People who film holidays and family want a flying camera that they can launch from the hand among other people and carry in a day bag. The product is a foldable camera drone with four propellers and a steadied camera, sold with a two-stick remote that holds the owner's phone. A brand sells it online and pays for every return, mostly for broken propellers and parcels dropped on the way. An owner must therefore be able to change a blade with one small screwdriver, and the battery with none.

About 500,000 are needed a year. The set should sell at 430 euros, which leaves about 150 euros to make it. The maker moulds plastics and assembles electronics, and has metal parts made outside. Its moulds may have sliding cores but no collapsing ones, and nobody on the line can tune or tension pieces one by one.

| Need | Target or limit |
|---|---|
| Mass ready to fly | 249 g at most, for the class below 250 g |
| Folded size | 150 x 70 x 185 mm at most |
| Open, seen from above | 310 x 260 mm at most |
| Hover | 30 minutes, on 43 W |
| Blades | out of reach of a flat hand from above, below and the side |
| Bump, head-on, in line with a front propeller's middle | 35 N, no lasting damage |
| Camera's view | from 30° up to straight down, while the aircraft leans 25° fore or aft |
| Level horizon | while it leans 40° sideways |
| Phones | 70 to 78 mm wide, up to 9 mm thick |
| Sockets | USB-C, for plug bodies of 12.35 x 6.5 mm; microSD |
| Weather | dry, 0 to 40 °C |
| Parcel | 1 m drop, battery fitted |

---

## What 249 g and 30 minutes ask

Each rotor lifts 0.249 x 9.81 / 4 = 0.61 N. The hover takes 43 W x 0.5 h = 21.5 Wh. Two pouch cells of 11.15 Wh give 22.3 Wh for 68 g. I put them in series: in parallel, the 16.5 A peak would double, and so would the copper.

Hover power falls as propellers grow. About 38 W of the 43 goes to the rotors. With 76 mm propellers instead of 101 mm, that becomes 38 x 101 / 76 = 50.5 W, and the flight ends after about 24 minutes. So the propellers are 101 mm across, in guards 114.5 mm outside. Larger guards would cost mass that I don't have.

## Four wheels in a bag

- **Guards stacked flat under the body:** four of 14.6 mm and a body 40 mm deep make 98 mm, where 70 is allowed.
- **Guards hung on straight fore-and-aft hinges:** the front and rear wheels stay 119 mm apart, so the package is 119 + 114.5 = 233 mm long, against 150.
- **Guards hung on skewed hinges:** all four wheels swing to one centre. This is the layout.

Folded, the wheels stand side by side with about 0.7 mm between hubs. The rear pair folds first. The two front feet sit at different angles, 193° and 144° from their arms, so that they pass each other.

## Spokes that nobody tensions

Nylon spokes as stiff as 0.8 mm carbon rods would be about 2.1 mm thick, since carbon is some 50 times stiffer and stiffness grows with the fourth power of diameter. All 124 would weigh about 22 g instead of 124 x 0.035 = 4.3 g. Carbon cages laid up by hand would miss the cost. Standard pultruded rod, moulded into nylon, avoids both the weight and the handwork.

The rim shrinks as it cools. Fifteen upper spokes slide in open slots of the hub and are bonded when cool. Below, the ring is moulded first and the hub after the ring has shrunk. The hub's own shrinkage then draws its sixteen spokes taut.

## A hinge for the bump

A 35 N head-on bump acts about 62 mm to the side of the front pin's root: 2.2 N m. A 3 mm pin has a section modulus of 2.65 mm³, which gives about 830 MPa. Steel hardened to class 10.9 yields near 940. A 2.5 mm pin would see about 1,430 MPa and bend.

In front, the pin's foot stands 6.2 mm deep in its post: 6 x 2,200 / (3.5 x 6.2²) = 98 MPa, in nylon that breaks near 180 dry and near 110 moist. A foot of 4 mm, which is enough in the tail post, would put 236 MPa on it.

Two face cams snap the guard into both end positions: 32 N x 1.5 mm / 0.87 rad = 55 N mm. A guard with its motor, about 21 g at 62 mm, needs 13 N mm. In flight, thrust presses the guard against a horn of its post.

## Torque on each axis

For the gimbal I allow a centre of mass 3 mm off each axis.

| Axis | Needed | Motor, rated / peak |
|---|---|---|
| Rotor, 11,000 rpm | 6.6 mN m (estimate) | 8 / 13 mN m |
| Pan, 24 g leaned 40° | 0.45 mN m | 2 / 4 |
| Roll, 18 g | 0.53 mN m | 3 / 5 |
| Tilt, 11 g | 0.32 mN m | 2 / 4 |

All drive directly. At about 1 N per rotor, full thrust is 1.6 times the weight.

## Keeping the picture still

A single tilt axis with electronic levelling would be cheaper. At 40° of lean, the largest level 16:9 picture inside a 4:3 sensor keeps only about half of the upright picture's pixels. So there are three axes.

Four silicone dampers of about 0.5 N/mm carry some 25 g, which swings at √(2000 / 0.025) / 2π = 45 Hz. The rotors shake at 183 Hz, and 1 / ((183 / 45)² - 1) = 0.06 of that gets through.

## What the owner handles

One screw frees the lower hub, and four barbs let the lower ring go under a fingernail. Each blade then hangs on one shoulder screw. The battery hooks into the deck and is freed by two side buttons.

The phone lies on two tubes that draw out of the remote, gripped by springs inside them. The aircraft's sockets share a bay 15.6 x 8.4 mm, which takes the plug's body.

## Pieces and processes

| Pieces | Material | Process, and what it asks |
|---|---|---|
| Body shells, deck, battery and camera cases | PC-ABS | moulded; 0.9 mm walls on the body, 1.25 on the camera |
| Guards | PA6 | moulded over spokes and knuckles |
| Posts, knuckles, blades, gimbal base | PA6-GF30 | moulded; three slides close round the tail post's horns |
| Hinge cams | stainless steel 420 | metal injection moulded, hardened |
| Hinge pins | steel 23MnB4 | cold headed, tapped, hardened |
| Pan arm, yoke | aluminium A380 | die-cast; slides form the motor cups |
| Heat spreader | aluminium 5052 | stamped |
| Remote shells, keys, clamp | ABS | moulded |
| Clamp guide | acetal | moulded; two equal halves |
| Clamp tubes | stainless steel 304 | sawn, drilled |
| Stick ends, idler axle | aluminium 6061-T6 | turned |
| Dampers; grips, pads, jaws | silicone; EPDM | pressed |

At half a million sets, these moulds and dies cost little per piece. Motors, cells, sensors, connectors, spokes, switches, screws and the 5 x 8 x 2 mm tilt bearing are bought.

## Wires and heat

Three 0.65 mm wires run from each motor through a channel in the arm, loop round the hinge and enter the belly. Gimbal leads pass through hollow shafts with 3.2 mm bores. The 2.5 W processor sits on a heat spreader between belly vents. There is no fan, which saves mass and money.

## Order of assembly

1. Mould the guards and print the warning on their arms; fit motors, wires, blades and lower guards.
2. Set the pins in their posts; add cams, springs and guards.
3. Screw the posts to the belly from inside; fit heat spreader, boards and deck.
4. Hang the gimbal, then screw on the nose, click in the battery and weigh the aircraft.
5. Fit the remote's cells, clamp and shoulder controls into its back and the rest into its face, then close it from behind; the clamp's jaws and the stick ends come last.

For service, the battery slides off first, since it leans over the nose; the nose then comes off with four screws from below.

## Check against the brief

| Target | Verdict |
|---|---|
| 249 g | to be tested; the estimated masses come to the limit, with nothing spare, so every unit is weighed; the deeper feet of the front pins add 0.5 g, which the aluminium idler axle and a battery board of 0.8 mm instead of 1 save; what the locks and keys below add must be saved elsewhere |
| Folded | met, about 136 x 62 x 166 mm |
| Open | met, 280 x 233 mm |
| 30 minutes, 43 W | 31 minutes to empty cells, the last of them for the landing; to be tested, since at 6 A, twice their capacity per hour, cells give less than rated, and a loss of 4% already calls for larger ones or a lower draw |
| Flat hand | to be tested; it may press the lower spokes up to the blades, about 2 mm above, which would then need more room; a single finger can pass, since the spokes stand 18.8 mm apart at 50 mm radius, so the motor board stops all rotors as soon as one is blocked, and each guard's arm carries a printed warning; a test must show what a blade does to a finger until then, a child's too, and any wound calls for narrower gaps |
| 35 N bump | missed; the pin bears it, but its foot's 98 MPa is too near moist nylon's 110 to rule out lasting damage, so it must go deeper or prove itself in moist posts; the rim's own bending has yet to be worked out; the post's key in the belly would see 6 x 2,200 / (1.6 x 8²) = 129 MPa where PC-ABS yields near 55, so it must be at least 3.8 mm high, and its pocket, whose 1.2 mm walls would take some 400 N at each end, needs a stronger shape; and a few newtons head-on already push a front guard past its snap and fold it, which would end the flight, so each guard needs a lock that holds it open at 35 N, which is 2.2 x sin 22.5° = 0.84 N m round the leaning pin |
| View | needs -115° to +55°; met one axis at a time, with -130° to +63° |
| Horizon | met, ±47° for 40° |
| Phones | met, up to 86 mm wide; the lips that hold the phone begin just above 9 mm |
| Sockets | met, 15.6 x 8.4 mm for a plug of 12.35 x 6.5; microSD above it |
| Blade and battery change | battery met; blades too once both screws share one cross recess, now drawn 1.5 and 1.9 mm wide; the blade and hub screws carry thread lock, so spare blades come with new screws for both |
| 0 to 40 °C, dry | to be tested; on the ground the processor slows down; cells near 0 °C give less, so the landing's reserve must be set for them |
| 1 m drop | to be tested; a spacer keeps the battery's socket pins off the cells; the parcel's padding and a holder for the gimbal on its soft dampers are still to be designed |
| 150 euros | not costed, and must be before release; served by standard rod, moulded structure, unsealed motors and no fan |

Two more points stay open. A head-on hit at a guard's outermost edge has twice the lever, so the pin yields at about 20 N there; it must be thicker, or the lock let go first. And thrust of 1.6 times the weight leaves little for gusts. So the aircraft lands itself as soon as only 0.8 Wh is left, or wind holds a rotor at full thrust. That charge lasts 0.8 x 3,600 / 43 = 67 seconds, enough to sink from 120 m at 2 m/s. Both limits have to be tested, and may cost some of the 30 minutes.

The model that follows has neither the locks nor the stronger keys and pockets. They hold up its release, and so do the grams that they add, the other points left open above and the tests of the stop for blocked rotors and of the landing. Nor does the model show the printed warning, or the software for that stop and landing.

design.py (build123d, millimetres) builds the pieces and their assembly, and ends with product, the parts list, where each made piece names the folder of its shop programs. Its other words: bodies: what moves as one, the first standing still; joins: how the copies of a body hold; joints: a tree, each at 0 in the pose drawn; stops: copies that meet at the end of a range; followers: pushed along until they touch; springs: their two ends; cables: drawn only; order: each copy with the way it comes from, and how far; show: about six seconds of the product at work; beside: lies by the product; yearly: how many are made in a year; spec: the ratings, loads, sizes and flows of such a product; drives: what moves each axis; tools: tool points with their payload; balances: it walks, flies, swims or balances. Part 1 of 5:

FILE: design.py
"""Folding camera quadcopter with spoked propeller guards and a three-axis gimbal, and its two-stick remote.

The nose points to -y. Left is -x, as seen from the front."""

import functools
import math
from collections import namedtuple

from build123d import *


SIDES = (-1, 1)
SUBTRACT, INTERSECT = Mode.SUBTRACT, Mode.INTERSECT
ON_BASE = (Align.CENTER, Align.CENTER, Align.MIN)
HANGING = (Align.CENTER, Align.CENTER, Align.MAX)
DRAFT, SHUT_OFF = 1.0, 4  # degrees, on moulded walls, and where the mould's steel shuts on steel

# Screws: 1.4 pan heads throughout the aircraft, thread-forming in plastics and M1.4 in the motors
SCREW_D, SCREW_PITCH, SCREW_HEAD_D, SCREW_HEAD_H = 1.4, 0.3, 2.5, 0.6
SCREW_LENGTH, MOTOR_SCREW_LENGTH, ICON_SCREW_LENGTH = 4.5, 2.5, 4
PILOT_D, CLEAR_D, SINK_D, BOSS_D = 1.15, 1.6, 2.8, 3.2

# Guards: the middle of the hub's top, the arm's bearing, the rotor's lean, the hinge's place, and how the arm hangs when folded
Station = namedtuple("Station", "x y z arm cant pitch reach drop hang blade")
FRONT = Station(x=82.8, y=-60, z=35, arm=20.6, cant=1.5, pitch=-1, reach=62.6, drop=6.2, hang=-30, blade=96)
REAR = Station(x=59.8, y=58.8, z=37.7, arm=-37.4, cant=2.5, pitch=3.5, reach=62.8, drop=5.3, hang=26.5, blade=84)
GUARDS = {"front left": (FRONT, -1), "front right": (FRONT, 1), "rear left": (REAR, -1), "rear right": (REAR, 1)}

# A guard's own sizes count from the middle of its hub's top, with +x along the arm
RIM_R, THROAT_R, RIM_WALL = 57.25, 52.6, 0.85
RIM_TOP, RIM_SEAM, THROAT_Z, RIM_BOTTOM = -2.2, -3.7, -7.2, -12
FUNNEL = [(RIM_R, RIM_SEAM), (57.15, RIM_TOP, 1.1), (55.1, RIM_TOP, 1.6), (THROAT_R + 0.05, -6, 2), (THROAT_R, THROAT_Z), (52.68, -11.9),
          (53.28, -11.9), (53.35, -6.3, 2), (55.5, -3.2), (55.7, -3.2), (55.75, -4.3), (56.33, -4.3), (56.38, RIM_SEAM)]
BAND = [(RIM_R, RIM_SEAM), (57.1, -8.2, 10), (55.6, RIM_BOTTOM), (54.72, RIM_BOTTOM), (56.26, -8.1, 9.2), (RIM_R - RIM_WALL, RIM_SEAM)]
LOWER_RING = [(52.7, RIM_BOTTOM), (53.4, RIM_BOTTOM), (53.45, -11), (54.4, -11), (54.45, RIM_BOTTOM), (55.4, RIM_BOTTOM), (55.25, -12.85), (52.75, -12.85)]
SPOKES, SPOKE_D, SPOKE_FROM, SPOKE_TO, UPPER_SPOKE_Z, LOWER_SPOKE_Z = 16, 0.8, 8.4, 53.4, -1.6, -13.4
LUG_R, LUG_W, LUG_END = 51.2, 2.1, 55.2
SPOKE_SLOT_W, SPOKE_SLOT_FROM = 1, 7.9  # under the upper hub
HUB = [(2.5, 0), (8.5, 0, 1.5), (9.5, -0.9), (9.5, -2.6), (8.1, -2.6), (8.0, -1.7), (2.5, -1.7)]
LOWER_HUB = [(CLEAR_D / 2, -13.9), (2.4, -13.9), (2.7, -14.6), (8.7, -14.6, 1.5), (9.5, -13.9), (9.5, -12.4), (7.8, -12.4), (7.6, -13.7), (3.4, -13.7), (3.1, -13), (CLEAR_D / 2, -13)]
HUB_SEAT_Z, SHAFT_END_Z = LOWER_HUB[0][1], LOWER_HUB[-1][1]
TOOTH_R, MOTOR_SEAT_Z = 10.3, -1.7
HUB_SCREW_R, HUB_SINK, HUB_VENT_R, HUB_VENT_W, HUB_VENT_ARC = 5.3, 0.7, 6.3, 1.2, 50
ARM_PLAN = [(8.8, 2.9), (18, 2.7), (24, 2.05), (56.4, 2.05)]  # along the arm, half its width
ARM_BOTTOM, ARM_END_TOP, CHANNEL_W, CHANNEL_TOP = -4, -0.5, 2.4, -1.4
ARM_ROOT_FROM, LUG_FOOT_R, LUG_FOOT_Z = 52, THROAT_R + 0.15, -6.3  # arm and lugs slant down into the throat
ARM_SEAM_R, SEAM_W, SEAM_DEEP = 21, 0.3, 0.25
CLIP_R, CLIP_L, CLIP_TOP = (14, 31, 47), 4, -2.75  # three clips keep the motor's wires in the channel, clear of the blades
PAD_FROM, PAD_TO, PAD_HALF, PAD_TOP, PAD_DRAFT = 54.3, 58, 6.1, -1.7, 3
RIM_SCREW_R, RIM_SCREW_Y, NECK_FROM, NECK_W, NECK_BOTTOM = 56.2, 4.3, 54.85, 2.8, -10
WIRE_NOTCH_Z = -9
FOOT_ANGLE = {-1: 193, 1: 144}  # unlike, so that the feet pass each other when folded
FOOT_TOP, FOOT_TIP, FOOT_Z = (57.4, 64, 7), (58.4, 63, 4.2), {-1: -34.15, 1: -34.9}  # inner radius, outer radius, half width
CATCH_ANGLES, CATCH_W, BARB_W, CATCH_Z, CATCH_R = (56.25, 123.75, 236.25, 303.75), 4, 3.4, -7.9, 54.7
# Each barb holds by 0.55, and its slant lets go under about 7 N of a fingernail
HOOK = [(53.85, -12.3), (54.1, -6.3), (54.6, -6.3), (55.3, CATCH_Z + 0.75), (55.3, CATCH_Z + 0.6), (54.62, CATCH_Z - 0.08), (54.55, -12.3)]
RING_KEY_W, RING_KEY_Z = 3.2, -12.8  # under each catch a tooth stands in a window of the ring, so that it cannot turn
RESTS = {FRONT: (CATCH_ANGLES[0], -13.9), REAR: (CATCH_ANGLES[1], -14.3)}  # one tooth runs on below the ring, as a rest for the thumb that prises it off
MAGNET_D, MAGNET_H, MAGNET_R = 2, 1, 56.7  # in the right rear guard; open, it gives 0.25 mT at the main board's magnetometer
ANTENNA = (0.4, 6, 22)

# Hinges, along the pin from the guard's plane
KNUCKLE_D, KNUCKLE_BORE, KNUCKLE_MOUTH, KNUCKLE_FLOOR, KNUCKLE_END = 7.6, 5.3, -6, 5.5, 6.5
KNUCKLE_END_D, KNUCKLE_WAIST, SLEEVE_T = 6.8, (-0.2, 2), 0.65  # the band wraps it all round
POST_D, POST_FACE, POST_END, STOP_H, STOP_HALF = 8.6, -7.2, -14.3, 1.1, 64
CAM_D, CAM_BORE, CAM_BASE, CAM_LIFT, CAM_LAND, CAM_FLANK, CAM_SEAT = 5.1, 3.1, 2.4, 1.5, 10, 50, -9  # land and flank in degrees
KEY_W, KEY_R, KEY_PLAY, KEYWAY_END = 1.4, 3.1, 0.1, -0.6
PIN_D, PIN_ROOT_R, PIN_FOOT_D, PIN_FOOT_L, PIN_FOOT_SUNK = 3, 0.2, 3.52, {FRONT: 6.2, REAR: 4}, 0.1  # deeper in front, for a head-on bump
PIN_THREAD, PIN_PITCH, PIN_TAP_L, PIN_BORE_L, WASHER_D, WASHER_T = 2, 0.4, 3.6, 4.8, 6, 0.3
PIN_SCREW = (3, PIN_THREAD, 4.8, 0.8)  # length, thread, and its head's diameter and height
PIN_TOP, PIN_HOLE_D, PIN_HOLE_L = KNUCKLE_END + WASHER_T, 3.5, {FRONT: 6.6, REAR: 4.4}
FRONT_POST_END = -15.5  # the pin's hole runs out through it
SPRING_D, SPRING_WIRE, SPRING_COILS, SPRING_FREE = 5, 0.9, 3.75, 9.2  # 32 N when open, which gives 55 N mm on the cams' flanks
POST_SEAT_Z, POST_PILOT_L, POST_SCREWS = 43, 4.3, [(3.6, -11.7), (3.6, -7.1)]
POST_KEY, POST_KEY_H, KEY_FIT = (1.9, 5.3, -13.4, -5.4), 1.6, 0.05  # it stands in a pocket of the belly, and takes the twist off the screws
POST_FLOOR_T, POST_SCREW_LENGTH = 2.4, 6  # the belly is this thick over each post
POST_LEG = [(27, -3.5, 3.5, -12.8, -8.8), (POST_SEAT_Z, 0, 7.2, -13.6, -9.2)]  # height, inner and outer side, front, back
TAIL_SEAT_Z, TAIL_WAIST_Z, TAIL_FOOT_Z = 40, 25, 19.5
TAIL_TOP = [(5.6, 28.6, 1), (5.6, 34.5, 3), (3.6, 39, 2)]  # half of its plan
TAIL_WAIST = [(4.8, 29, 1), (4.9, 34.6, 3), (3.2, 38.4, 2)]
TAIL_FOOT = [(4.4, 32.2, 1), (4.6, 34.6, 3), (3, 38.2, 2)]
TAIL_SCREWS, TAIL_HOLLOW = [(-3, 31.2), (3, 31.2)], (-3, 3, 33.6, 37.6)  # a key of the belly stands in the hollow
# A horn on each post meets the pad of the open guard, and takes the load off the teeth
HORN_Z, HORN_TIP, HORN_ROOT, HORN_OUTER = (33, 36.9), -2.4, -10.5, 5.4  # in front, along the pin and outward from it
TAIL_HORN, TAIL_HORN_Z = [(3.2, 29.4), (9.4, 24.2, 0.6), (12.2, 26.2, 0.6), (9.2, 29.6), (4.8, 32.4)], 34.9
TAIL_WEB, TAIL_WEB_H, TAIL_WEB_L = (-2.5, 1.3), 10.5, 4  # across, above and along each rear pin; it covers the crest of the socket, which no slide of the mould reaches

# Rotor motors and blades, in a guard's sizes
MOTOR_BASE_D, MOTOR_BASE_Z, STATOR_D, STATOR_Z, STATOR_SLOTS = 15.6, -3.3, 14.6, -7.8, 9
BELL_D, BELL_BORE, BELL_TOP, BELL_FLOOR, BELL_BOTTOM = 17.2, 15, -4.6, -8.2, -9
SHAFT_D, BEARING_BOSS_D, SHAFT_TAP = 3, 4.8, 2.4  # the shaft is fixed, and the lower hub is screwed to its end
BLADE_SCREW_R, EAR_R, EAR_TOP, ROOT_R, ROOT_H = 12.4, 2.2, -7.4, 3.2, 1.1
BLADE_SHOULDER, BLADE_THREAD_L, BLADE_HEAD_D, BLADE_PLAY = (2, 1.2), 1.5, 3.2, 0.08  # each blade swivels on its screw, and lines itself up as it spins
BLADE_SWING = (-115, 101.5)  # back and forward, until it lies on the bell
# radius, leading edge, trailing edge, pitch angle, height of the chord's middle, thickness
BLADE = [(15.2, 3.3, -3.3, 2, -9.55, 1.1), (19, 4.2, -4, 17, -9.1, 1.15), (25, 5.4, -4.9, 20, -8.7, 1.1), (32, 6.3, -5.6, 17, -8.6, 1.05),
         (39, 6.6, -5.9, 14.5, -8.6, 1), (45, 6.3, -5.9, 12.5, -8.6, 1), (50.8, 5.5, -5.6, 11, -8.6, 1)]
PROP_R, BLADE_CAMBER = 50.5, 0.04
BLADE_EDGE, BLADE_BEVELS, BLADE_LAND = 0.85, (0.4, 0.7), 0.3  # the mould fills no less than 0.8, so only short bevels run down to the edges

# Body. The upper skin runs from its plan at SKIN_LOW to that at SKIN_HIGH: y and half width low, the same high, corner radius
WALL, SEAM_GAP = 0.9, 0.15
SKIN_LOW, SKIN_HIGH = 38, 78
SKIN = [(-72, 27.4, -70.8, 19.9, 2.5), (-35, 31.85, -35, 22.35, 20), (-15, 31.3, -15, 22.1, 120), (49.2, 25.6, 43.3, 20.7, 8)]
CROWN = [(-80, 77), (-60, 77.1), (-30, 76.8), (0, 76), (24, 74.9), (35, 74.1), (41, 72.8), (45, 69.8), (48.5, 63)]
CROWN_R, SHOULDER_R = 250, 2
DECK_Z = 51.2
CHINE_Z, CHINE_R = (56.2, 42, DECK_Z, DECK_Z), (2.6, 4, 12, 8)  # where the shells meet, at each row of SKIN
FLARE, NOSE_FLARE, BILGE_R = 0.3, 0.1, 2.2  # of the belly's sides, outward for each mm of height
BELLY = [(-80, 37), (-50, 37), (-25, 37), (0, 37.6), (17, 39.6), (32, 40.6), (55, 41.6)]
CHEEK = [(-80, 58.4), (-55.7, 47.3), (-54.6, POST_SEAT_Z), (-43.2, POST_SEAT_Z), (-40.8, 30)]
BAY_ROOF, BAY_FOOT = 54.5, 30
BAY_AT_ROOF = [(21.6, -85), (21.6, -68), (17.4, -52), (17.1, -39.5, 1.5)]
BAY_AT_FOOT = [(22.4, -85), (22.4, -68), (18.2, -52), (17.9, -32.2, 1.5)]
ROOF_OPENING_HALF, ROOF_OPENING_BACK = 12.4, -45.3
BATTERY_SEAM_Y, BATTERY_SEAM_LEAN = -15, 29.6  # at the deck, and degrees forward
BAY_VENT_X, BAY_VENT_W, BAY_VENT_Z = 14.4, 2.2, (40.5, 51)
TAIL_VENTS, TAIL_VENT_PITCH, TAIL_VENT_W, TAIL_VENT_Z = 10, 3.4, 1.7, (43.6, 49.6)
BELLY_VENT_X, BELLY_VENT_W, BELLY_VENT_Y, GROOVES, GROOVE_PITCH, GROOVE_W = 12.9, 1.7, (-6, 6), 7, 3.1, 1
DOWN_Y, DOWN_LENS_X, DOWN_LENS_D, DOWN_CAMERA_D, DOWN_SIZE = -20.5, 7.2, 5.4, 2.8, (21, 7, 5.5)
SPEAKER_Y, SPEAKER_SIZE, SPEAKER_PORT_D, FLOOR_SEAT_Z = -28.6, (15, 6, 2.5), 2.2, 38.3
FRONT_WIRE_HOLE, REAR_WIRE_HOLE = (10.6, 15.6, -32.6, -27.8), (2.2, 7.6, 13.6, 18.4)
PORT_Y, USB_SHELL, USB_MOUTH, USB_LENGTH, USB_FRONT = 13.6, (8.94, 3.26), (8.34, 2.56), 7.35, 24.7  # USB-C
CARD_SOCKET, CARD_SLOT = (15.2, 14, 1.42), (11.2, 1)  # microSD; the socket's mouth is flush with the floor of the ports' bay
PORT_FLOOR_X, PORT_BAY_W, PORT_BAY_Z = 24.4, 15.6, (41, 49.4)  # room for a USB-C plug's body of 12.35 x 6.5
BUTTON_Y, BUTTON_Z, BUTTON_SIZE, BUTTON_PROUD, BUTTON_STEM = -4, 45.4, (7.4, 3.2), 0.3, 3.3
SWITCH_SIZE, PLUNGER_D, PLUNGER_H, BUTTON_TRAVEL = (4.7, 3.5, 1.65), 1.4, 1.05, 0.5

# Window, and what looks through it
WINDOW_BASE = [(22.6, 57.8, 2.6), (18.3, 74.7, 2.2)]  # half of its outline: x, z
WINDOW_FRONT = [(18.8, 59.8, 1.6), (17.4, 74.1, 1.6)]
WINDOW_SEAT_Y, WINDOW_EDGE_Y, WINDOW_FRONT_Y, WINDOW_RAKE, WINDOW_LEDGE = -70.6, -71.4, -73.1, 8, 0.9
WINDOW_GATE_ROOM = (6, 0.5)  # a pocket in the ledge, wide and deep, takes the stub of the gate on the window's back
MASK_T, ICONS, ICON_PITCH, ICON_SIZE, ICON_Z, ICON_SCREW_X = 1.2, 7, 3.5, 2.4, 62.3, 14.4
ICON_BOARD, ICON_BOARD_Y, ICON_BOARD_Z = (33, 5), -68.2, 63.5
DEPTH_SIZE, DEPTH_Z, DEPTH_LENS_X, DEPTH_LENS_D = (18, 3.3, 7), 69.8, 4.5, 4.4

# Boards and their screws
BOARD_T, BOARD_Z, BOARD_HOLE_D = 0.8, 46.8, 1.7
MAIN_BOARD = [(-21.8, -33.5, 2), (21.8, -33.5, 2), (21.8, 4.3, 1), (23.3, 5.8, 1), (23.3, 21.3, 0.5), (-21.8, 21.3, 2)]
MOTOR_BOARD = [(21.5, 23, 1), (21.5, 44.2, 5.5), (14.8, 44.2, 0.6), (14.8, 42.6, 0.6)]  # half; the rear motors' wires rise through its notch
STAY_SCREWS, LONE_SCREW = [(-19, -30.5), (19, -30.5)], (-19, 18)
MAIN_SCREWS = [*STAY_SCREWS, LONE_SCREW]
MOTOR_SCREWS = [(0, 25.6)]
DECK_SCREWS_FRONT, DECK_SCREWS_REAR = [(-19, -12), (19, -12)], [(-17.6, 40.2), (17.6, 40.2)]
NOSE_SCREWS = [(-17.8, -58.3), (17.8, -58.3), (-14.6, -42.6), (14.6, -42.6)]
SATELLITE_BOARD = [(-12, -65, 3), (12, -65, 3), (12, -31.6, 3), (-12, -31.6, 3)]  # it sways on its grommets, clear of the depth sensor
SATELLITE_Z, SATELLITE_SCREWS, GROMMET_HOLE_D = 68.2, [(0, -61.8), (-8.6, -35), (8.6, -35)], 3
GROMMET_D, GROMMET_LIP, PATCH_SIZE, PATCH_Y = 4.4, 0.6, (18, 18, 2), -49
SHOULDER, SHOULDER_THREAD, SHOULDER_HEAD_D = (2, 1.8), 2.9, 3.6  # the screws seat on their shoulders, with the grommets squeezed a tenth
PROCESSOR_SIZE, PROCESSOR_Y, PAD_T, PAD_FREE = (12, 12, 1.1), -4, 0.8, 1  # the thermal pad is squeezed a fifth
SPREADER_HALF, SPREADER_Y, SPREADER_T, SPREADER_FLANGE, SPREADER_SLOT_X = 15.5, (-15.5, 17), 0.5, 4, (9.6, 12.2)
SPREADER_SLOT = (13, 1.2)
SPREADER_SCREWS = [(-8.5, -12.8), (8.5, -12.8), (0, 4.8)]
SPREADER_Z = BOARD_Z - PROCESSOR_SIZE[2] - PAD_T

# Where the cables end on each board, in its own x and y
MAIN_PLUGS = {"motor board": (0, 17.6), "speaker": (-12.8, -30.3), "camera": (-6.6, -30.3), "pack": (0, -30.3), "pan": (6, -30.3), "roll": (10.2, -30.3), "tilt": (14.4, -30.3),
              "nose": (-17.6, -18.8), "downward": (17.6, -18.8), "antenna": (18.8, -25.4)}  # all on top; the leads from below come round its edges
MOTOR_PLUGS = {"main board": (0, 32.75), "battery": (5.4, 25.6), "front": (14, 24.8), "rear": (8.5, 40.7)}
MOTOR_LEAD_PITCH = 4
SATELLITE_PLUGS = {"main board": (0, -34.8), "depth": (-7, -61), "icons": (7.2, -61.4)}
PACK_PLUGS = {"minus": (-14, 5), "middle": (0, 6), "plus": (14, 5)}
RADIO_PLUGS = {"stick": (47, 9.5), "shoulder": (60, 9.5), "cell": (37.4, 9.5), "phone": (-7.5, -9)}

# Battery
TRAY_Z, TRAY_END_Y = DECK_Z + 0.05, 45.6
CELL_SIZE, CELL_Y = (37, 53, 9.3), 13.9
HOOK_SPOTS, HOOK_W, HOOK_TOE, BATTERY_TRAVEL = [(-14, -6), (14, -6), (-12, 34), (12, 34)], 5, 2.6, 3.2
SHELF_Z, SHELF_HALF, SHELF_FRONT, PLUG_SCREW_X, PLUG_Y = 55.9, 11.6, -29, 9.6, (-27.5, -21.5)
STAY_FOOT_X, STAY_FALL = 17.2, 14  # two stays slope down from the shelf to the main board's front screws, and bear the push on the plug
PLUG_HALF, PLUG_H, BLADES, BLADE_PITCH, BLADE_REACH = 7.6, 5, 7, 2, 2.5
PACK_BOARD, PACK_BOARD_T, PACK_BOARD_Y, PACK_BOARD_Z = (36, 16.5), BOARD_T, -14.4, 54.4
SOCKET_PIN_Z, SPACER_HALF, SPACER_Z, SPACER_WALL = (56.9, 59.1), 10.5, (54.8, 61), 1  # the spacer boxes in the socket's pins, and bears the cells in a crash
LATCH_AT, LATCH_NORMAL = (24.15, 26, 59), (1, 0.068, 0.165)
LATCH_BUTTON, LATCH_PROUD, LATCH_BACK, LATCH_T, LATCH_ARM, LATCH_LEG = (-6.2, 6.2, -6.3, 5.1), 0.7, -3.2, 1.2, 24, -9.6
LATCH_ARM_T, LATCH_ARM_V, LATCH_STAND = 1.75, (-4.5, 2.5), 8.5  # 5 N for each mm of the button
LATCH_LEAD, LATCH_CHAMFER = (1.2, 2.2), (0.45, 1.2)  # inward and up, on the catch and on the leg's tip: the pack clicks in from above
LATCH_CATCH = [(25, 28), (22.3, 28), (22.3, 28.7), (25, 32.9)]  # it holds the leg by 0.9, which 4 N on the button free

# Gimbal
PAN_Y, TILT_Y, EYE_Z = -60.4, -73, 35.5  # the pan axis is near enough for the camera to swing between the open guards
PAN_RANGE, ROLL_RANGE, TILT_RANGE = 30, 47, (-130, 63)
MOTOR_D, ROLL_MOTOR_D, STATOR_L, ROTOR_L, AIR_GAP, GIMBAL_SHAFT = 14.2, 16.6, 4, 3.6, 0.3, (4.2, 3.2)  # the shafts' bores pass the plugs of all leads, 2.4 x 0.8 at most
CUP_WALL, CUP_HOLE_D, BOND, MOTOR_EDGE_R = 1.1, 9, 0.03, 0.3
PAN_BACK_Z, ROLL_BACK_Y, TILT_BACK_X = 60, -44.7, 18  # the back faces of the three stators
PAN_BAR, PAN_BAR_HALF = [(-54.6, 51.1), (-54.6, 52.8), (-41.3, 52.8, 3), (-41.3, 41.5, 1), (-43.2, 40.3), (-44.2, 40.3), (-44.2, 44.4), (-43, 45.5), (-43, 51.1, 1.3)], 3.8
YOKE_ARMS = {1: [(6, -50.6), (13.7, -56.9, 5), (16.9, -62.8, 5), (16.9, -66), (15.3, -66), (15.3, -63.2, 3.4), (12.4, -57.9, 3.4), (6, -52.7)],
             -1: [(-6, -50.6), (-15.1, -57.2, 5), (-18.3, -63.6, 5), (-18.3, -68), (-16.7, -68), (-16.7, -64, 3.4), (-13.8, -58.2, 3.4), (-6, -52.6)]}
YOKE_ARM_HALF, IDLER_D, IDLER_X, IDLER_CAP_D = 3.2, 12.4, (-15.2, -19.3), 10.2
BEARING, AXLE_BORE, AXLE_TO, AXLE_LEAD = (5, 8, 2), 3.4, -11.6, 0.2  # MR85: bore, outside, width
AXLE_D, LINER_BORE = BEARING[0] - 0.02, 2.8
# The tilt's stops: a finger on the yoke, between two ribs of the camera. Back and up from the axis
FINGER, FINGER_X = [(6.7, 0), (6.8, 1.4), (8.4, 1.73), (8.6, 0), (8.35, -3.25), (6.8, -1.4)], -13.3
RIB_X, RIB_W, RIB_R = -14.5, 1.3, 8.2
# The stops of pan and roll: two fingers on the pan arm, between two ribs of the base and between two shoulders of the yoke. y and z
PAN_FINGER = [(-52.8, 52), (-52.8, 55.3), (-51.7, 55.3, 0.4), (-51.7, 58, 0.4), (-50.2, 58, 0.4), (-50.2, 52)]
ROLL_FINGER = [(-45.4, 44.4), (-48.5, 44.4), (-48.5, 45.4, 0.4), (-51.4, 45.4, 0.4), (-51.4, 46.8, 0.4), (-47.4, 46.8, 1)]
FINGER_HALF, PAN_RIB_R, ROLL_STOP_Y, ROLL_STOP_X, ROLL_STOP_H = 0.9, (7.6, 10.2), (-51.6, -49.6), (7, 9.35), 6.9
# y, left, right, half height, corner radius
CAMERA_FRONT = [(TILT_Y, -13, 10.1, 9, 3), (-78, -12.8, 10, 8.9, 3), (-84.8, -9.7, 9.6, 7.4, 3.6), (-85.5, -9.2, 9.2, 6.9, 3.3)]
CAMERA_BACK = [(TILT_Y, -13, 10.1, 9, 3), (-66, -12.8, 10, 8.8, 3), (-62.8, -11, 8.8, 7, 3)]
CAMERA_WALL, CAMERA_HUB_D, CAMERA_HUB_X = 1.25, 9, -14.9
HOOD_SIZE, HOOD_FLOOR_Y, LENS_SEAT_Y, LENS_OPENING, LENS_D = (15.8, 11.8), -84.6, -83.5, (10.4, 8.6), 8
SENSOR_BOX, SENSOR_Y, BARREL_D = (17, 14.5), (-75, -67), 10.8
DAMPERS, DAMPER_NECK_D, DAMPER_BORE, DAMPER_D, DAMPER_H = [(-17, -65), (17, -65), (-15, -49.8), (15, -49.8)], 2.5, 1.3, 5.6, 4
DAMPER_WALL = 0.45
GIMBAL_BASE = [(19.8, -67.6, 2), (19.8, -62.4, 2), (13, -61.2, 1.5), (13, -54.4, 1.5), (17.8, -52.6, 2), (17.8, -47, 2), (11, -47, 1), (7, -50, 1)]
BASE_Z, BASE_T = BAY_ROOF + WALL + DAMPER_H, 1

# Remote: its sizes count from the middle of the plane where its shells meet
REMOTE_Y, GRIP_CROWN = -258, 0.46
REMOTE_WALL, REMOTE_DRAFT, FACE_Z, FACE_EDGE_R, WING_X, WING_Z = 1.9, 4, 7.5, 2.3, 50.5, 3.3
REMOTE_HALF = 75
REMOTE_PLAN = [(50, -52, 40), (REMOTE_HALF, -43, 8), (REMOTE_HALF, 46, 7), (48, 50.3, 30)]
FAR_STEP = [(34, 50.3, 4), (29.5, 48.9, 4)]
# x, depth at the near edge, and how much deeper for each mm toward the far one
GRIPS = [(0, 13, 0.14), (10, 13, 0.14), (20, 13, 0.14), (27, 13.2, 0.14), (31.5, 14.6, 0.145), (35.5, 17.6, 0.16), (39.5, 20.5, 0.172), (44, 22, 0.18), (50, 22.3, 0.18), (56, 22, 0.177),
         (61.5, 20.8, 0.168), (66, 18.4, 0.15), (69.6, 15, 0.12), (72.2, 11, 0.088), (73.9, 6.8, 0.054), (74.8, 2.6, 0.02)]
STICK_X, STICK_Y, STICK_PIVOT_Z, STICK_RANGE, STICK_SEAT_Z = 47, 32.3, -3.7, 25, 12.2
BEZEL = [(11.1, 4.4), (17, 4.4), (16.9, 5.6), (14.6, 7.5, 2), (14.2, 9, 0.5), (13.4, 9, 0.5), (11.1, 7.7)]
DOME_R, DOME_WALL, DOME_SKIRT, LEVER_D = 15.2, 1.1, 69, 5
STICK_UNIT_D, STICK_UNIT_Z, STICK_EAR = 26, (-16, -5.2), 12.7
STICK_THREAD, STICK_PITCH, STICK_THREAD_L, STICK_RELIEF = 3, 0.5, 4, 1
STICK_COLLAR, STICK_NECK_D, STICK_BODY, STICK_HEAD = (5.6, 1.2), 4.3, (6.8, 8.4), (8.2, 15, 16.7)
STAR_GROOVES, STAR_DEPTH, STAR_FROM = 12, 0.7, 1.8
STICK_GRIP = [(3.2, 8.2), (4.3, 8.2, 0.6), (4.8, 12.2, 8), (4.9, 15, 0.5), (3.2, 15)]  # stretched 6 % on its stick
KEY_X, KEY_Y, KEY_D, KEY_TOP = 26.4, 0.6, 11.2, 8.7
CORNER_KEY_X, CORNER_KEY_Y, CORNER_KEY_D, CORNER_KEY_TOP, CORNER_KEY_SEAT = 68, 37, 7, 5.6, 2.3
KEY_SWITCH = (5.2, 5.2, 1)
SLIDER_Y, SLIDER_CAP, SLIDER_TOP, SLIDER_TRAVEL, SLIDE_SWITCH, SLIDE_KNOB = 1.2, (13.2, 6.8), 9.2, 2.2, (9, 4, 2.4), (1.5, 1.5, 2)
TICK_Y, TICK_W, TICK_DEEP = (5.6, 7.3), 0.4, 0.2  # one for each of the slider's positions
LIGHTS, LIGHT_PITCH, LIGHT_Y, LIGHT_D = 4, 6.2, -20.6, 2
POCKET_X, POCKET_SIZE, POCKET_Z, POCKET_DEEP, POCKET_LIP, POCKET_FLANGE = 35.3, (28, 11.3), -1, 11.2, 0.8, (3.1, 4.3)
# x and half height. A stick end lies with its neck in the jaws and its grip in the wide part; a nail finds 2.4 beyond its head
POCKET_BED, POCKET_JAW = [(-11.6, 3.1), (-0.6, 3.1), (0.6, 4.75), (8, 4.75), (8.8, 4.25), (11.8, 4.25)], (-5.4, -0.4)
SURROUND_SIZE, SURROUND_T, SURROUND_Z, SURROUND_Y = (14.2, 8), 1.5, 1.1, -51.5
RADIO_BOARD_T, RADIO_BOARD_TOP = 1.2, -0.8
RADIO_BOARD = [(6.5, -49.95), (6.9, -49.6), (19.5, -49.6, 1), (19.5, -39, 1), (52, -39, 2), (52, -24, 2), (71, -24, 2), (71, 42, 2), (63.6, 42, 1), (63.6, 14, 1)]  # half
RADIO_SCREWS = [(-10, -42), (10, -42), (-30, 10.6), (30, 10.6), (-67.3, 24), (67.3, 24)]
CASE_SCREWS, CASE_SEAT_Z = [(-61, -33), (61, -33), (-26, 43.4), (26, 43.4)], -1
REMOTE_SCREW, REMOTE_PILOT_D, REMOTE_CLEAR_D, REMOTE_BOSS_D = (6, 2, 3.6, 1.2), 1.6, 2.2, 4.4  # length, thread, head, its height
ROUND_CELL, ROUND_CELL_AT, CRADLE_Y = (18.4, 52.5), (47, -12.5, -17.6), (-28, 3)  # a protected 18500 in each grip balances a phone
CLAMP_Y, CLAMP_HALF, CLAMP_Z, CLAMP_TRAVEL = (50.4, 52.2), 34, (-12, 4), 88.5  # it takes a phone 86 wide and 10 thick
CLAMP_TABS = [(0, 8, 6.6), (17.4, 33, 7.1)]  # from x, to x, top
ROD_X, ROD_Z, ROD_D, ROD_WALL, ROD_Y, ROD_COLLAR, ROD_BOSS = 16.5, -7.2, 4, 0.3, (-45.6, 51.2), (5, 1.5), (6.2, 47.4)
# Each tube runs in a bore of the guide, and its collar in a trough: they bear 16 apart on a phone 76 wide
GUIDE_Y, GUIDE_STOP, GUIDE_D, GUIDE_PLAY = (-47.2, ROD_BOSS[1] - 0.1), ROD_Y[0] + ROD_COLLAR[1] + CLAMP_TRAVEL, 7.2, 0.2
GUIDE_SCREW_X, GUIDE_BARS, GUIDE_BAR_W, GUIDE_BAR_T = 10, (-34, 12, 42), 7, 1.2
GUIDE_DOWEL_X, GUIDE_DOWEL_D, GUIDE_DOWEL_H = 4, 1.5, 1  # on each end bar, opposite a hole: they set the halves to each other for the weld
# An extension spring lies in each tube, hooked on a peg of the guide and on a pin across the tube; the two pull 10 N on a phone 70 wide
CLAMP_SPRING_D, CLAMP_SPRING_WIRE, CLAMP_SPRING_COILS, CLAMP_SPRING_FREE = 3.1, 0.4, 200, 86
SPRING_PEG_D, SPRING_PEG_Y, SPRING_PEG_LEAD, CROSS_PIN_D, CROSS_PIN_Y = 1.6, -46.4, 0.4, 1, 49.2
# The phone lies on the tubes, between two pads of the case and two jaws of the bar; all four lean over it, and end in a lip. y and z
PHONE_PAD_X, PHONE_PAD_W, PHONE_PAD_Z = 44, 12, (-5.6, 4)
PHONE_PAD = [(48.6, PHONE_PAD_Z[0]), (50.4, PHONE_PAD_Z[0]), (50.85, 4.2, 1), (52.2, 6, 0.5), (52.2, 8.4, 0.5), (50.1, 8.4, 0.5), (50.1, PHONE_PAD_Z[1]), (48.6, PHONE_PAD_Z[1])]
JAW_X, JAW_W, JAW_BACK = 23.4, 10.4, 50.9
JAW = [(JAW_BACK, -3.8), (49.9, -3.8), (49.55, 4.3, 1), (48.45, 5.9, 0.5), (48.3, 7.1, 0.4), (JAW_BACK, 7.1)]
PHONE_PORT_SIZE, PHONE_PORT_Y, PHONE_PORT_Z = (11.4, 5.6), (39, 48.2), -16  # under the clamp
LINK_SIZE, LINK_AT = (30, 20, 3), (37, -13)
SHOULDER_X, SHOULDER_Z, SHOULDER_SIZE, SHOULDER_Y, DIAL_D, DIAL_RANGE = 51, -20.4, (20, 7), (32, 48.6), 18, 35


# ---------------------------------------------------------------- sketches and plain solids

def sin(angle):
    return math.sin(math.radians(angle))


def cos(angle):
    return math.cos(math.radians(angle))


def tan(angle):
    return math.tan(math.radians(angle))


def level(z):
    return Plane.XY.offset(z)


def across(y):
    """The plane at y, with x and z as its own axes; it faces -y."""
    return Plane.XZ.offset(-y)


def side_on(x):
    """The plane at x, with y and z as its own axes; it faces +x."""
    return Plane.YZ.offset(x)


def outline(corners, plane=Plane.XY):
    """A sketch through corners (u, v) or (u, v, radius)."""
    at, bends, edges = [Vector(c[0], c[1]) for c in corners], [], []
    for k, (corner, p) in enumerate(zip(corners, at)):
        a, b = (at[k - 1] - p).normalized(), (at[(k + 1) % len(at)] - p).normalized()
        r, half = corner[2] if len(corner) > 2 else 0, abs(a.get_angle(b)) / 2
        bends.append((p + a * (r / tan(half)), p + (a + b).normalized() * (r / sin(half) - r), p + b * (r / tan(half))) if r else (p,))
    for bend, following in zip(bends, bends[1:] + bends[:1]):
        if len(bend) > 1:
            edges.append(Edge.make_three_point_arc(*bend))
        if (following[0] - bend[-1]).length > 1e-6:
            edges.append(Edge.make_line(bend[-1], following[0]))
    face = Face(Wire(edges))
    return plane.from_local_coords(face if face.normal_at().Z > 0 else -face)


def oblong(u0, u1, v0, v1, r=0, plane=Plane.XY):
    return outline([(u0, v0, r), (u1, v0, r), (u1, v1, r), (u0, v1, r)], plane)


def both_sides(half):
    """The corners of an outline that is symmetric about its v axis, from those of its right half."""
    return [*half, *((-c[0], *c[1:]) for c in reversed(half))]


def inset(corners, by):
    """The corners of an outline whose sides have moved inward."""
    at = [Vector(c[0], c[1]) for c in corners]
    hand = math.copysign(1, sum(a.cross(b).Z for a, b in zip(at, at[1:] + at[:1])))
    moved = []
    for k, (corner, p) in enumerate(zip(corners, at)):
        a, b = (p - at[k - 1]).normalized(), (at[(k + 1) % len(at)] - p).normalized()
        q = p + Vector(0, 0, hand).cross(a + b) * (by / (1 + a.dot(b)))
        r = corner[2] if len(corner) > 2 else 0
        moved.append((q.X, q.Y, r and max(r - by * math.copysign(1, hand * a.cross(b).Z), 0.2)))
    return moved


def ruled(*sketches):
    return Solid.make_loft([sketch.outer_wire() for sketch in sketches], ruled=True)


def drafted(corners, plane, *heights, draft=DRAFT):
    """An outline on its parting plane, drawn with draft to one height, or to one on each side."""
    return ruled(*(outline(inset(corners, abs(h) * tan(draft)), plane.offset(h)) for h in sorted((0, *heights))))


def block(x0, x1, y0, y1, z0, z1):
    (x0, x1), (y0, y1), (z0, z1) = sorted((x0, x1)), sorted((y0, y1)), sorted((z0, z1))
    return Solid.make_box(x1 - x0, y1 - y0, z1 - z0, Plane((x0, y0, z0)))


def rod(start, end, d, end_d=None):
    """A cylinder or cone from point to point."""
    way = Vector(end) - Vector(start)
    plane = Plane(start, z_dir=way)
    return Solid.make_cylinder(d / 2, way.length, plane) if end_d in (None, d) else Solid.make_cone(d / 2, end_d / 2, way.length, plane)


def peg(x, y, z0, z1, d, draft=0):
    """An upright pin, d across at z1, that widens toward z0 by its draft."""
    return rod((x, y, z0), (x, y, z1), d + 2 * abs(z1 - z0) * tan(draft), d)


def pad(u0, u1, v0, v1, w0, w1, r=0, draft=DRAFT, plane=Plane.XY):
    """A drafted block on a plane: the sizes hold at w0, and it narrows toward w1."""
    (u0, u1), (v0, v1), lean = sorted((u0, u1)), sorted((v0, v1)), abs(w1 - w0) * tan(draft)
    return ruled(oblong(u0, u1, v0, v1, r, plane.offset(w0)), oblong(u0 + lean, u1 - lean, v0 + lean, v1 - lean, r and max(r - lean, 0.1), plane.offset(w1)))


def sector(r0, r1, middle, half, z):
    """A sketch of part of a ring, half degrees to each side of middle."""
    arcs = [[(r * cos(middle + k * half), r * sin(middle + k * half), z) for k in (-1, 0, 1)] for r in (r1, r0)]
    return Face(Wire([Edge.make_three_point_arc(*arcs[0]), Edge.make_line(arcs[0][2], arcs[1][2]), Edge.make_three_point_arc(*arcs[1][::-1]), Edge.make_line(arcs[1][0], arcs[0][0])]))


def spun(profile, plane=Plane.XY):
    """A profile (radius, height) revolved about the plane's normal."""
    return Solid.revolve(outline(profile, Plane.XZ), 360, Axis.Z).moved(plane.location)


def pairs(*spots):
    """Each spot (x, y), and its mirror image."""
    return [(side * x, y) for x, y in spots for side in SIDES]


def turned(solid, angles):
    return [solid.rotate(Axis.Z, angle) for angle in angles]


def make_screw(length=SCREW_LENGTH, d=SCREW_D, head_d=SCREW_HEAD_D, head_h=SCREW_HEAD_H):
    with BuildPart() as screw:
        revolve(outline([(0, head_h), (head_d / 2, head_h, head_h / 2), (head_d / 2, 0), (d / 2, 0), (d / 2, 0.2 - length), (d / 2 - 0.2, -length), (0, -length)], Plane.XZ), Axis.Z)
        with Locations((0, 0, head_h)):
            for angle in (0, 90):
                Box(0.6 * head_d, 0.14 * head_d, 1.2 * head_h, rotation=(0, 0, angle), mode=SUBTRACT)
    return screw.part


# ---------------------------------------------------------------- guards and hinges

Hinge = namedtuple("Hinge", "guard pin fold")
SPOKE_ANGLES = [k * 360 / SPOKES for k in range(SPOKES)]


@functools.cache
def hinge(station, side):
    """The guard's plane, the pin's plane, and the turn about the pin that hangs the guard upright under the body."""
    up = Vector(side * sin(station.cant), -sin(station.pitch), 1).normalized()
    arm = Vector(-side * cos(station.arm), sin(station.arm), 0)
    arm = (arm - up * arm.dot(up)).normalized()
    guard = Plane((side * station.x, station.y, station.z), arm, up)
    folded_up, folded_arm = Vector(side, 0, 0), Vector(0, sin(station.hang), cos(station.hang))
    axis = (folded_up - up).cross(folded_arm - arm).normalized()
    axis *= math.copysign(1, axis.Z)
    before, after = (v - axis * v.dot(axis) for v in (up, folded_up))
    fold = math.degrees(math.atan2(before.cross(after).dot(axis), before.dot(after)))
    outward = axis.cross(Vector(0, 0, 1)).normalized()
    pin = Plane(guard.from_local_coords((station.reach, 0, -station.drop)), outward * math.copysign(1, -outward.dot(arm)), axis)
    return Hinge(guard, pin, fold)


def pin_in_guard(station, side):
    h = hinge(station, side)
    return h.guard.location.inverse() * h.pin.location


def cam_rise(station, side, turn=0):
    """How far the cams stand apart, from fully nested, when the guard is folded by turn; they are crest on crest halfway."""
    off_crest = abs(abs(turn) - abs(hinge(station, side).fold) / 2)
    return CAM_LIFT * min(1, 1 - (off_crest - CAM_LAND) / CAM_FLANK)


def spring_seat(station, side):
    return CAM_SEAT + 2 * CAM_BASE + CAM_LIFT + cam_rise(station, side)


def stop_tooth(half, root, tip):
    """Knuckle and post each have one; together they leave just the fold free."""
    return Solid.extrude(sector(KNUCKLE_BORE / 2 + 0.1, KNUCKLE_D / 2 - 0.05, 0, half, root), (0, 0, tip - root))


def cam_pocket(mouth, floor, key_floor):
    """The bore of a cam, with its two keyways square to the stop tooth."""
    keyways = block(-KEY_W / 2 - KEY_PLAY / 2, KEY_W / 2 + KEY_PLAY / 2, -KEY_R - KEY_PLAY, KEY_R + KEY_PLAY, mouth, key_floor)
    return peg(0, 0, mouth, floor, KNUCKLE_BORE - 0.1, 0.5).fuse(keyways)


def spoke_lug(z, way, r0, r1, depth):
    """A lug over the end of a spoke: round on the side that way points to, and depth deep on the other."""
    half = LUG_W / 2
    section = outline([(-half - depth * tan(DRAFT), z - way * depth), (half + depth * tan(DRAFT), z - way * depth), (half, z + way * 1.0, 0.95), (-half, z + way * 1.0, 0.95)], side_on(r0))
    return Solid.extrude(section, (r1 - r0, 0, 0))


def spoke_rods(z, angles):
    return turned(rod((SPOKE_FROM, 0, z), (SPOKE_TO, 0, z), SPOKE_D), angles)


def spoke_slots():
    return turned(pad(SPOKE_SLOT_FROM, TOOTH_R + 0.5, -SPOKE_SLOT_W / 2, SPOKE_SLOT_W / 2, UPPER_SPOKE_Z - 1.2, UPPER_SPOKE_Z, draft=3), SPOKE_ANGLES[1:])


def make_spoke():
    with BuildPart() as spoke:
        with BuildSketch(side_on(SPOKE_FROM)):
            Circle(SPOKE_D / 2)
        extrude(amount=SPOKE_TO - SPOKE_FROM)
    return spoke.part


@functools.cache
def upper_lug():
    with BuildPart() as lug:
        add(spoke_lug(UPPER_SPOKE_Z, 1, LUG_R - 1, RIM_R, 5))
        extrude(outline([(LUG_R, UPPER_SPOKE_Z + 1.1), (LUG_R, UPPER_SPOKE_Z - 0.9), (LUG_FOOT_R, LUG_FOOT_Z), (53.1, LUG_FOOT_Z), (55.3, -3), (56.6, -2.7), (LUG_END, UPPER_SPOKE_Z + 0.7, 1)], across(0)), 2, both=True, mode=INTERSECT)
    return lug.part.solid()


def foot_outline(size, z, wall=0):
    inner, outer, half = size
    return oblong(inner + wall, outer - wall, wall - half, half - wall, 1.3 - wall, level(z))

def make_guard_top(foot_angle=None, spoked=True):
    """The bell mouth of the rim, with the arm and the motor's hub, moulded over the outer ends of the upper spokes.
    Their inner ends lie in open slots, where they slide as the rim shrinks, and are bonded once it has cooled."""
    with BuildPart() as top:
        revolve(outline(FUNNEL, Plane.XZ), Axis.Z)
        add(turned(upper_lug(), SPOKE_ANGLES[1:]))
        revolve(outline(HUB, Plane.XZ), Axis.Z)
        add(turned(spoke_lug(UPPER_SPOKE_Z, 1, SPOKE_FROM - 0.1, TOOTH_R, 0.95), SPOKE_ANGLES[1:]))
        # The arm: a channel for the motor's wires, which runs down through the bell mouth into the rim
        arm = [outline([(-w, ARM_BOTTOM), (w, ARM_BOTTOM), (w, z, 1), (-w, z, 1)], side_on(x)) for (x, w), z in zip(ARM_PLAN, (-0.1, -0.1, -0.1, ARM_END_TOP))]
        loft(arm, ruled=True)
        add(block(ARM_SEAM_R - SEAM_W / 2, ARM_SEAM_R + SEAM_W / 2, -3, 3, -SEAM_DEEP, 1), mode=SUBTRACT)
        root = ARM_PLAN[-1][1] - 0.05
        extrude(outline([(ARM_ROOT_FROM, ARM_BOTTOM + 0.5), (LUG_FOOT_R, THROAT_Z), (53.2, THROAT_Z), (53.2, -6), (55, ARM_BOTTOM + 0.5)], across(0)), root, both=True)
        add(pad(PAD_FROM, PAD_TO, -PAD_HALF, PAD_HALF, RIM_SEAM, PAD_TOP, 1.5, PAD_DRAFT))
        add(block(NECK_FROM - 0.1, RIM_R, -PAD_HALF, PAD_HALF, RIM_SEAM, THROAT_Z), mode=SUBTRACT)
        add(pad(7, NECK_FROM + 0.5, -CHANNEL_W / 2 - 0.1, CHANNEL_W / 2 + 0.1, RIM_BOTTOM - 1, CHANNEL_TOP, draft=0.6), mode=SUBTRACT)
        for y in (-RIM_SCREW_Y, RIM_SCREW_Y):
            add([peg(RIM_SCREW_R, y, 0, RIM_SEAM - 1, CLEAR_D), peg(RIM_SCREW_R, y, 0, PAD_TOP - HUB_SINK, SINK_D - 0.1)], mode=SUBTRACT)
        # The motor's three screws, and three vents between them
        with PolarLocations(HUB_SCREW_R, 3, 60):
            CounterBoreHole(CLEAR_D / 2, SINK_D / 2, HUB_SINK, 3)
        with BuildSketch(level(1)):
            for angle in (0, 120, 240):
                SlotArc(Edge.make_circle(HUB_VENT_R, start_angle=angle - HUB_VENT_ARC / 2 + 360, end_angle=angle + HUB_VENT_ARC / 2 + 360), HUB_VENT_W)
        extrude(amount=-3, mode=SUBTRACT)
        if foot_angle:
            inner, outer, half = FOOT_TOP
            cap = [outline([(55.6, lean - half - 1.2), (57.9, lean - half, 2), (outer - lean, lean - half, 1.3), (outer - lean, half - lean, 1.3), (57.9, half - lean, 2), (55.6, half + 1.2 - lean)], level(z))
                   for lean, z in ((0, RIM_SEAM), (0.1, RIM_TOP - 0.5), (0.6, RIM_TOP + 0.05))]
            loft([face.rotate(Axis.Z, foot_angle) for face in cap], ruled=True)
        else:
            add(peg(MAGNET_R, 0, RIM_SEAM - 1, RIM_SEAM + MAGNET_H, MAGNET_D + 0.05), mode=SUBTRACT)
        add(spoke_slots(), mode=SUBTRACT)
        if spoked:
            add(spoke_rods(UPPER_SPOKE_Z, SPOKE_ANGLES[1:]), mode=SUBTRACT)
    return top.part


def make_wire_clip():
    with BuildPart() as clip:
        add(pad(-CLIP_L / 2, CLIP_L / 2, -CHANNEL_W / 2 + 0.01, CHANNEL_W / 2 - 0.01, ARM_BOTTOM, CLIP_TOP, 0.3, 0.6))
    return clip.part


def make_guard_top_left():
    return make_guard_top(FOOT_ANGLE[-1])


def make_guard_top_right():
    return make_guard_top(FOOT_ANGLE[1])


def make_guard_top_rear():
    return make_guard_top()


def knuckle_body(grow=0):
    r, small = KNUCKLE_D / 2 + grow, KNUCKLE_END_D / 2 + grow
    return spun([(0, KNUCKLE_MOUTH), (r, KNUCKLE_MOUTH), (r - 0.06, KNUCKLE_WAIST[0]), (small + 0.05, KNUCKLE_WAIST[1]), (small, KNUCKLE_END), (0, KNUCKLE_END)])


def toothed_knuckle():
    return knuckle_body().fuse(stop_tooth(STOP_HALF, KNUCKLE_MOUTH + 0.5, KNUCKLE_MOUTH - STOP_H))


def make_knuckle():
    """Houses the sliding cam and the spring; the guard's band is moulded round it."""
    with BuildPart() as knuckle:
        add(toothed_knuckle())
        add(cam_pocket(KNUCKLE_MOUTH, KNUCKLE_FLOOR, KEYWAY_END), mode=SUBTRACT)
        Hole(CAM_BORE / 2, 20)
    return knuckle.part


def past_knuckle(at):
    """The room outside the rim beyond the knuckle's mouth, and beyond its end."""
    outside = block(RIM_R + 0.15, 90, -10, 10, -40, 40)
    return [outside.split(Plane(at).offset(along), keep) for along, keep in ((KNUCKLE_MOUTH, Keep.BOTTOM), (KNUCKLE_END, Keep.TOP))]


def foot_hollow(side):
    return ruled(foot_outline(FOOT_TOP, RIM_SEAM, RIM_WALL), foot_outline(FOOT_TIP, FOOT_Z[side] + 1, RIM_WALL)).rotate(Axis.Z, FOOT_ANGLE[side])


def wire_notch():
    """Behind the knuckle; its edges lean, for the core's tongue shuts on the cavity beside them."""
    return pad(55, PAD_TO - 0.3, -CHANNEL_W / 2, CHANNEL_W / 2, WIRE_NOTCH_Z, 0, draft=-SHUT_OFF)


def make_guard_band(station, side):
    """The outer wall of the rim, with a sleeve round the hinge's knuckle and, in front, the hollow foot."""
    at = pin_in_guard(station, side)
    with BuildPart() as band:
        revolve(outline(BAND, Plane.XZ), Axis.Z)
        catch = outline([(CATCH_R + 0.05, CATCH_Z), (56.6, CATCH_Z), (56.1, -10), (55.2, RIM_BOTTOM), (CATCH_R, RIM_BOTTOM)], across(CATCH_W / 2))
        add(turned(Solid.extrude(catch, (0, -CATCH_W, 0)), CATCH_ANGLES))
        rest_angle, rest_z = RESTS[station]
        for angle in CATCH_ANGLES:
            add(pad(CATCH_R + 0.05, 55.5, -RING_KEY_W / 2, RING_KEY_W / 2, RIM_BOTTOM + 0.1, rest_z if angle == -side * rest_angle % 360 else RING_KEY_Z).rotate(Axis.Z, angle))
        # Two webs carry the sleeve and take the rim's screws; the wires leave between them
        pin = Plane(at)
        for y in (-RIM_SCREW_Y, RIM_SCREW_Y):
            centre = pin.origin + pin.z_dir * (y / pin.z_dir.Y)
            low = min(NECK_BOTTOM, centre.Z - 3.2)
            web = [(NECK_FROM, RIM_SEAM), (PAD_TO + 0.6, RIM_SEAM), (centre.X - 0.5, min(RIM_SEAM - 0.1, centre.Z + 3)), (centre.X - 0.5, centre.Z - 3), (PAD_TO, low), (55.4, -11.7), (NECK_FROM, -11.7)]
            extrude(outline(web, across(y)), NECK_W / 2, both=True)
            add(peg(RIM_SCREW_R, y, RIM_SEAM + 1, RIM_SEAM - 4, PILOT_D), mode=SUBTRACT)
        add(past_knuckle(at), mode=SUBTRACT)
        add(knuckle_body(SLEEVE_T).moved(at))
        add(knuckle_body().moved(at), mode=SUBTRACT)
        add(wire_notch(), mode=SUBTRACT)
        if station is FRONT:
            angle, half = FOOT_ANGLE[side], FOOT_TOP[2]
            loft([foot_outline(size, z).rotate(Axis.Z, angle) for size, z in ((FOOT_TOP, RIM_SEAM), (FOOT_TIP, FOOT_Z[side] + 0.7), ((FOOT_TIP[0] + 0.5, FOOT_TIP[1] - 0.5, FOOT_TIP[2] - 0.5), FOOT_Z[side]))], ruled=True)
            gusset = [outline([(r, -w), (58.9, -w), (58.9, w), (r, w)], level(z)).rotate(Axis.Z, angle) for r, w, z in ((56.65, half - 0.2, RIM_SEAM), (56.4, half - 0.7, -8), (55.1, half - 1.1, RIM_BOTTOM + 0.2), (58.2, half - 1.5, RIM_BOTTOM - 2))]
            loft(gusset, ruled=True)
            add([foot_hollow(side), block(55, 59, -0.8, 0.8, THROAT_Z, RIM_SEAM + 0.5).rotate(Axis.Z, angle)], mode=SUBTRACT)
    return band.part


def make_guard_band_front_left():
    return make_guard_band(FRONT, -1)


def make_guard_band_front_right():
    return make_guard_band(FRONT, 1)


def make_guard_band_rear_left():
    return make_guard_band(REAR, -1)


def make_guard_band_rear_right():
    return make_guard_band(REAR, 1)


def hook_taper():
    """A hook narrows from the rim's bottom, as does the steel that rises through its window."""
    half = BARB_W / 2 + 2 * tan(SHUT_OFF)
    return pad(THROAT_R, RIM_R, -half, half, RIM_BOTTOM - 2, RIM_SEAM, draft=SHUT_OFF)


def hook_windows():
    return turned(hook_taper() & block(HOOK[-1][0], RIM_R + 1, -CATCH_W, CATCH_W, RIM_BOTTOM - 3, CATCH_Z + 0.65), CATCH_ANGLES)


def make_lower_ring(spoked=True):
    """Closes the rim from below; with the hub's screw out, it snaps off for a change of blades."""
    with BuildPart() as ring:
        revolve(outline(LOWER_RING, Plane.XZ), Axis.Z)
        add(turned(spoke_lug(LOWER_SPOKE_Z, -1, LUG_R, LUG_END - 0.3, 1.2), SPOKE_ANGLES))
        add(hook_windows(), mode=SUBTRACT)
        add(turned(Solid.extrude(outline(HOOK, across(CATCH_W / 2)), (0, -CATCH_W, 0)) & hook_taper(), CATCH_ANGLES))
        if spoked:
            add(spoke_rods(LOWER_SPOKE_Z, SPOKE_ANGLES), mode=SUBTRACT)
    return ring.part


def make_lower_hub(spoked=True):
    """Moulded over the spokes after the ring has shrunk, so that its own shrinkage draws them taut."""
    with BuildPart() as hub:
        revolve(outline(LOWER_HUB, Plane.XZ), Axis.Z)
        add(turned(spoke_lug(LOWER_SPOKE_Z, -1, SPOKE_FROM - 0.1, TOOTH_R, 0.95), SPOKE_ANGLES))
        if spoked:
            add(spoke_rods(LOWER_SPOKE_Z, SPOKE_ANGLES), mode=SUBTRACT)
    return hub.part


def make_hinge_cam():
    """Two helical lobes in line with two keys."""
    with BuildPart() as cam:
        Cylinder(CAM_D / 2 + 0.5, CAM_BASE, align=ON_BASE)
        for middle in (90, 270):
            base = sector(CAM_BORE / 2 - 0.3, CAM_D / 2 + 0.3, middle, CAM_FLANK + CAM_LAND / 2, CAM_BASE)
            wider = sector(CAM_BORE / 2 - 0.4, CAM_D / 2 + 0.4, middle, CAM_FLANK + CAM_LAND / 2, CAM_BASE)
            flanks = [Solid.extrude_linear_with_rotation(face, (0, 0, CAM_BASE), (0, 0, CAM_LIFT), way * CAM_FLANK) for face, way in ((base, 1), (wider, -1))]
            add(flanks[0] & flanks[1])
        Cylinder(CAM_D / 2, CAM_BASE + CAM_LIFT + 1, align=ON_BASE, rotation=(0, 0, 45), mode=INTERSECT)
        add(block(-KEY_W / 2, KEY_W / 2, -KEY_R, KEY_R, 0, POST_FACE - CAM_SEAT))
        Cylinder(CAM_BORE / 2, 20, rotation=(0, 0, 45), mode=SUBTRACT)
    return cam.part


def make_hinge_pin(station):
    """A hardened stud. Its knurled foot is set hot in the post, and a screw in its free end keeps the guard on."""
    root = CAM_SEAT - PIN_FOOT_SUNK
    end = root - PIN_FOOT_L[station]
    with BuildPart() as pin:
        revolve(outline([(0, PIN_TOP), (PIN_D / 2, PIN_TOP, 0.2), (PIN_D / 2, root, PIN_ROOT_R), (PIN_FOOT_D / 2, root), (PIN_FOOT_D / 2, end, 0.3), (0, end)], Plane.XZ), Axis.Z)
        with Locations((0, 0, PIN_TOP)):
            CounterBoreHole((PIN_THREAD - PIN_PITCH) / 2, PIN_THREAD / 2, PIN_TAP_L, PIN_BORE_L)
    return pin.part


def make_front_hinge_pin():
    return make_hinge_pin(FRONT)


def make_rear_hinge_pin():
    return make_hinge_pin(REAR)


def make_hinge_washer():
    return make_tube(WASHER_D, PIN_D + 0.2, WASHER_T)


def make_coil(d, wire, length):
    with BuildPart() as coil:
        Cylinder(d / 2, length, align=ON_BASE)
        Cylinder(d / 2 - wire, length, align=ON_BASE, mode=SUBTRACT)
    return coil.part


def spring_length(station):
    return KNUCKLE_FLOOR - spring_seat(station, 1)


def make_front_hinge_spring():
    return make_coil(SPRING_D, SPRING_WIRE, spring_length(FRONT))


def make_rear_hinge_spring():
    return make_coil(SPRING_D, SPRING_WIRE, spring_length(REAR))


def socket_place(station, side):
    """The pin's place, turned to the fixed stop tooth."""
    h = hinge(station, side)
    return h.pin.location * Rot(0, 0, 180 + h.fold / 2)


SWING_D = KNUCKLE_D + 2 * SLEEVE_T + 0.5


def fixed_tooth(station):
    return stop_tooth(180 - abs(hinge(station, 1).fold) / 2 - STOP_HALF, POST_FACE - 1, POST_FACE + STOP_H)


def socket_room(station):
    """What a hinge's fixed side lacks: room for the knuckle to turn, the cam's pocket and the hole for the pin's foot."""
    room = peg(0, 0, POST_FACE, KNUCKLE_END, SWING_D).cut(fixed_tooth(station))
    return room.fuse(cam_pocket(POST_FACE, CAM_SEAT, CAM_SEAT), peg(0, 0, CAM_SEAT + 1, CAM_SEAT - PIN_HOLE_L[station], PIN_HOLE_D))


def socket_body(top=POST_FACE + STOP_H):
    return spun([(0, POST_END), (POST_D / 2 - 1.7, POST_END), (POST_D / 2 - 0.05, POST_END + 3.5), (POST_D / 2, POST_FACE), *([(POST_D / 2, top)] if top > POST_FACE else []), (0, top)])


def toothed_socket():
    """Its outside, as the tail post's mould takes it."""
    return socket_body(POST_FACE).fuse(fixed_tooth(REAR))


def make_hinge_socket():
    """The fixed side of a rear hinge; the tail post is moulded onto two of them."""
    with BuildPart() as socket:
        add(socket_body())
        add(socket_room(REAR), mode=SUBTRACT)
    return socket.part
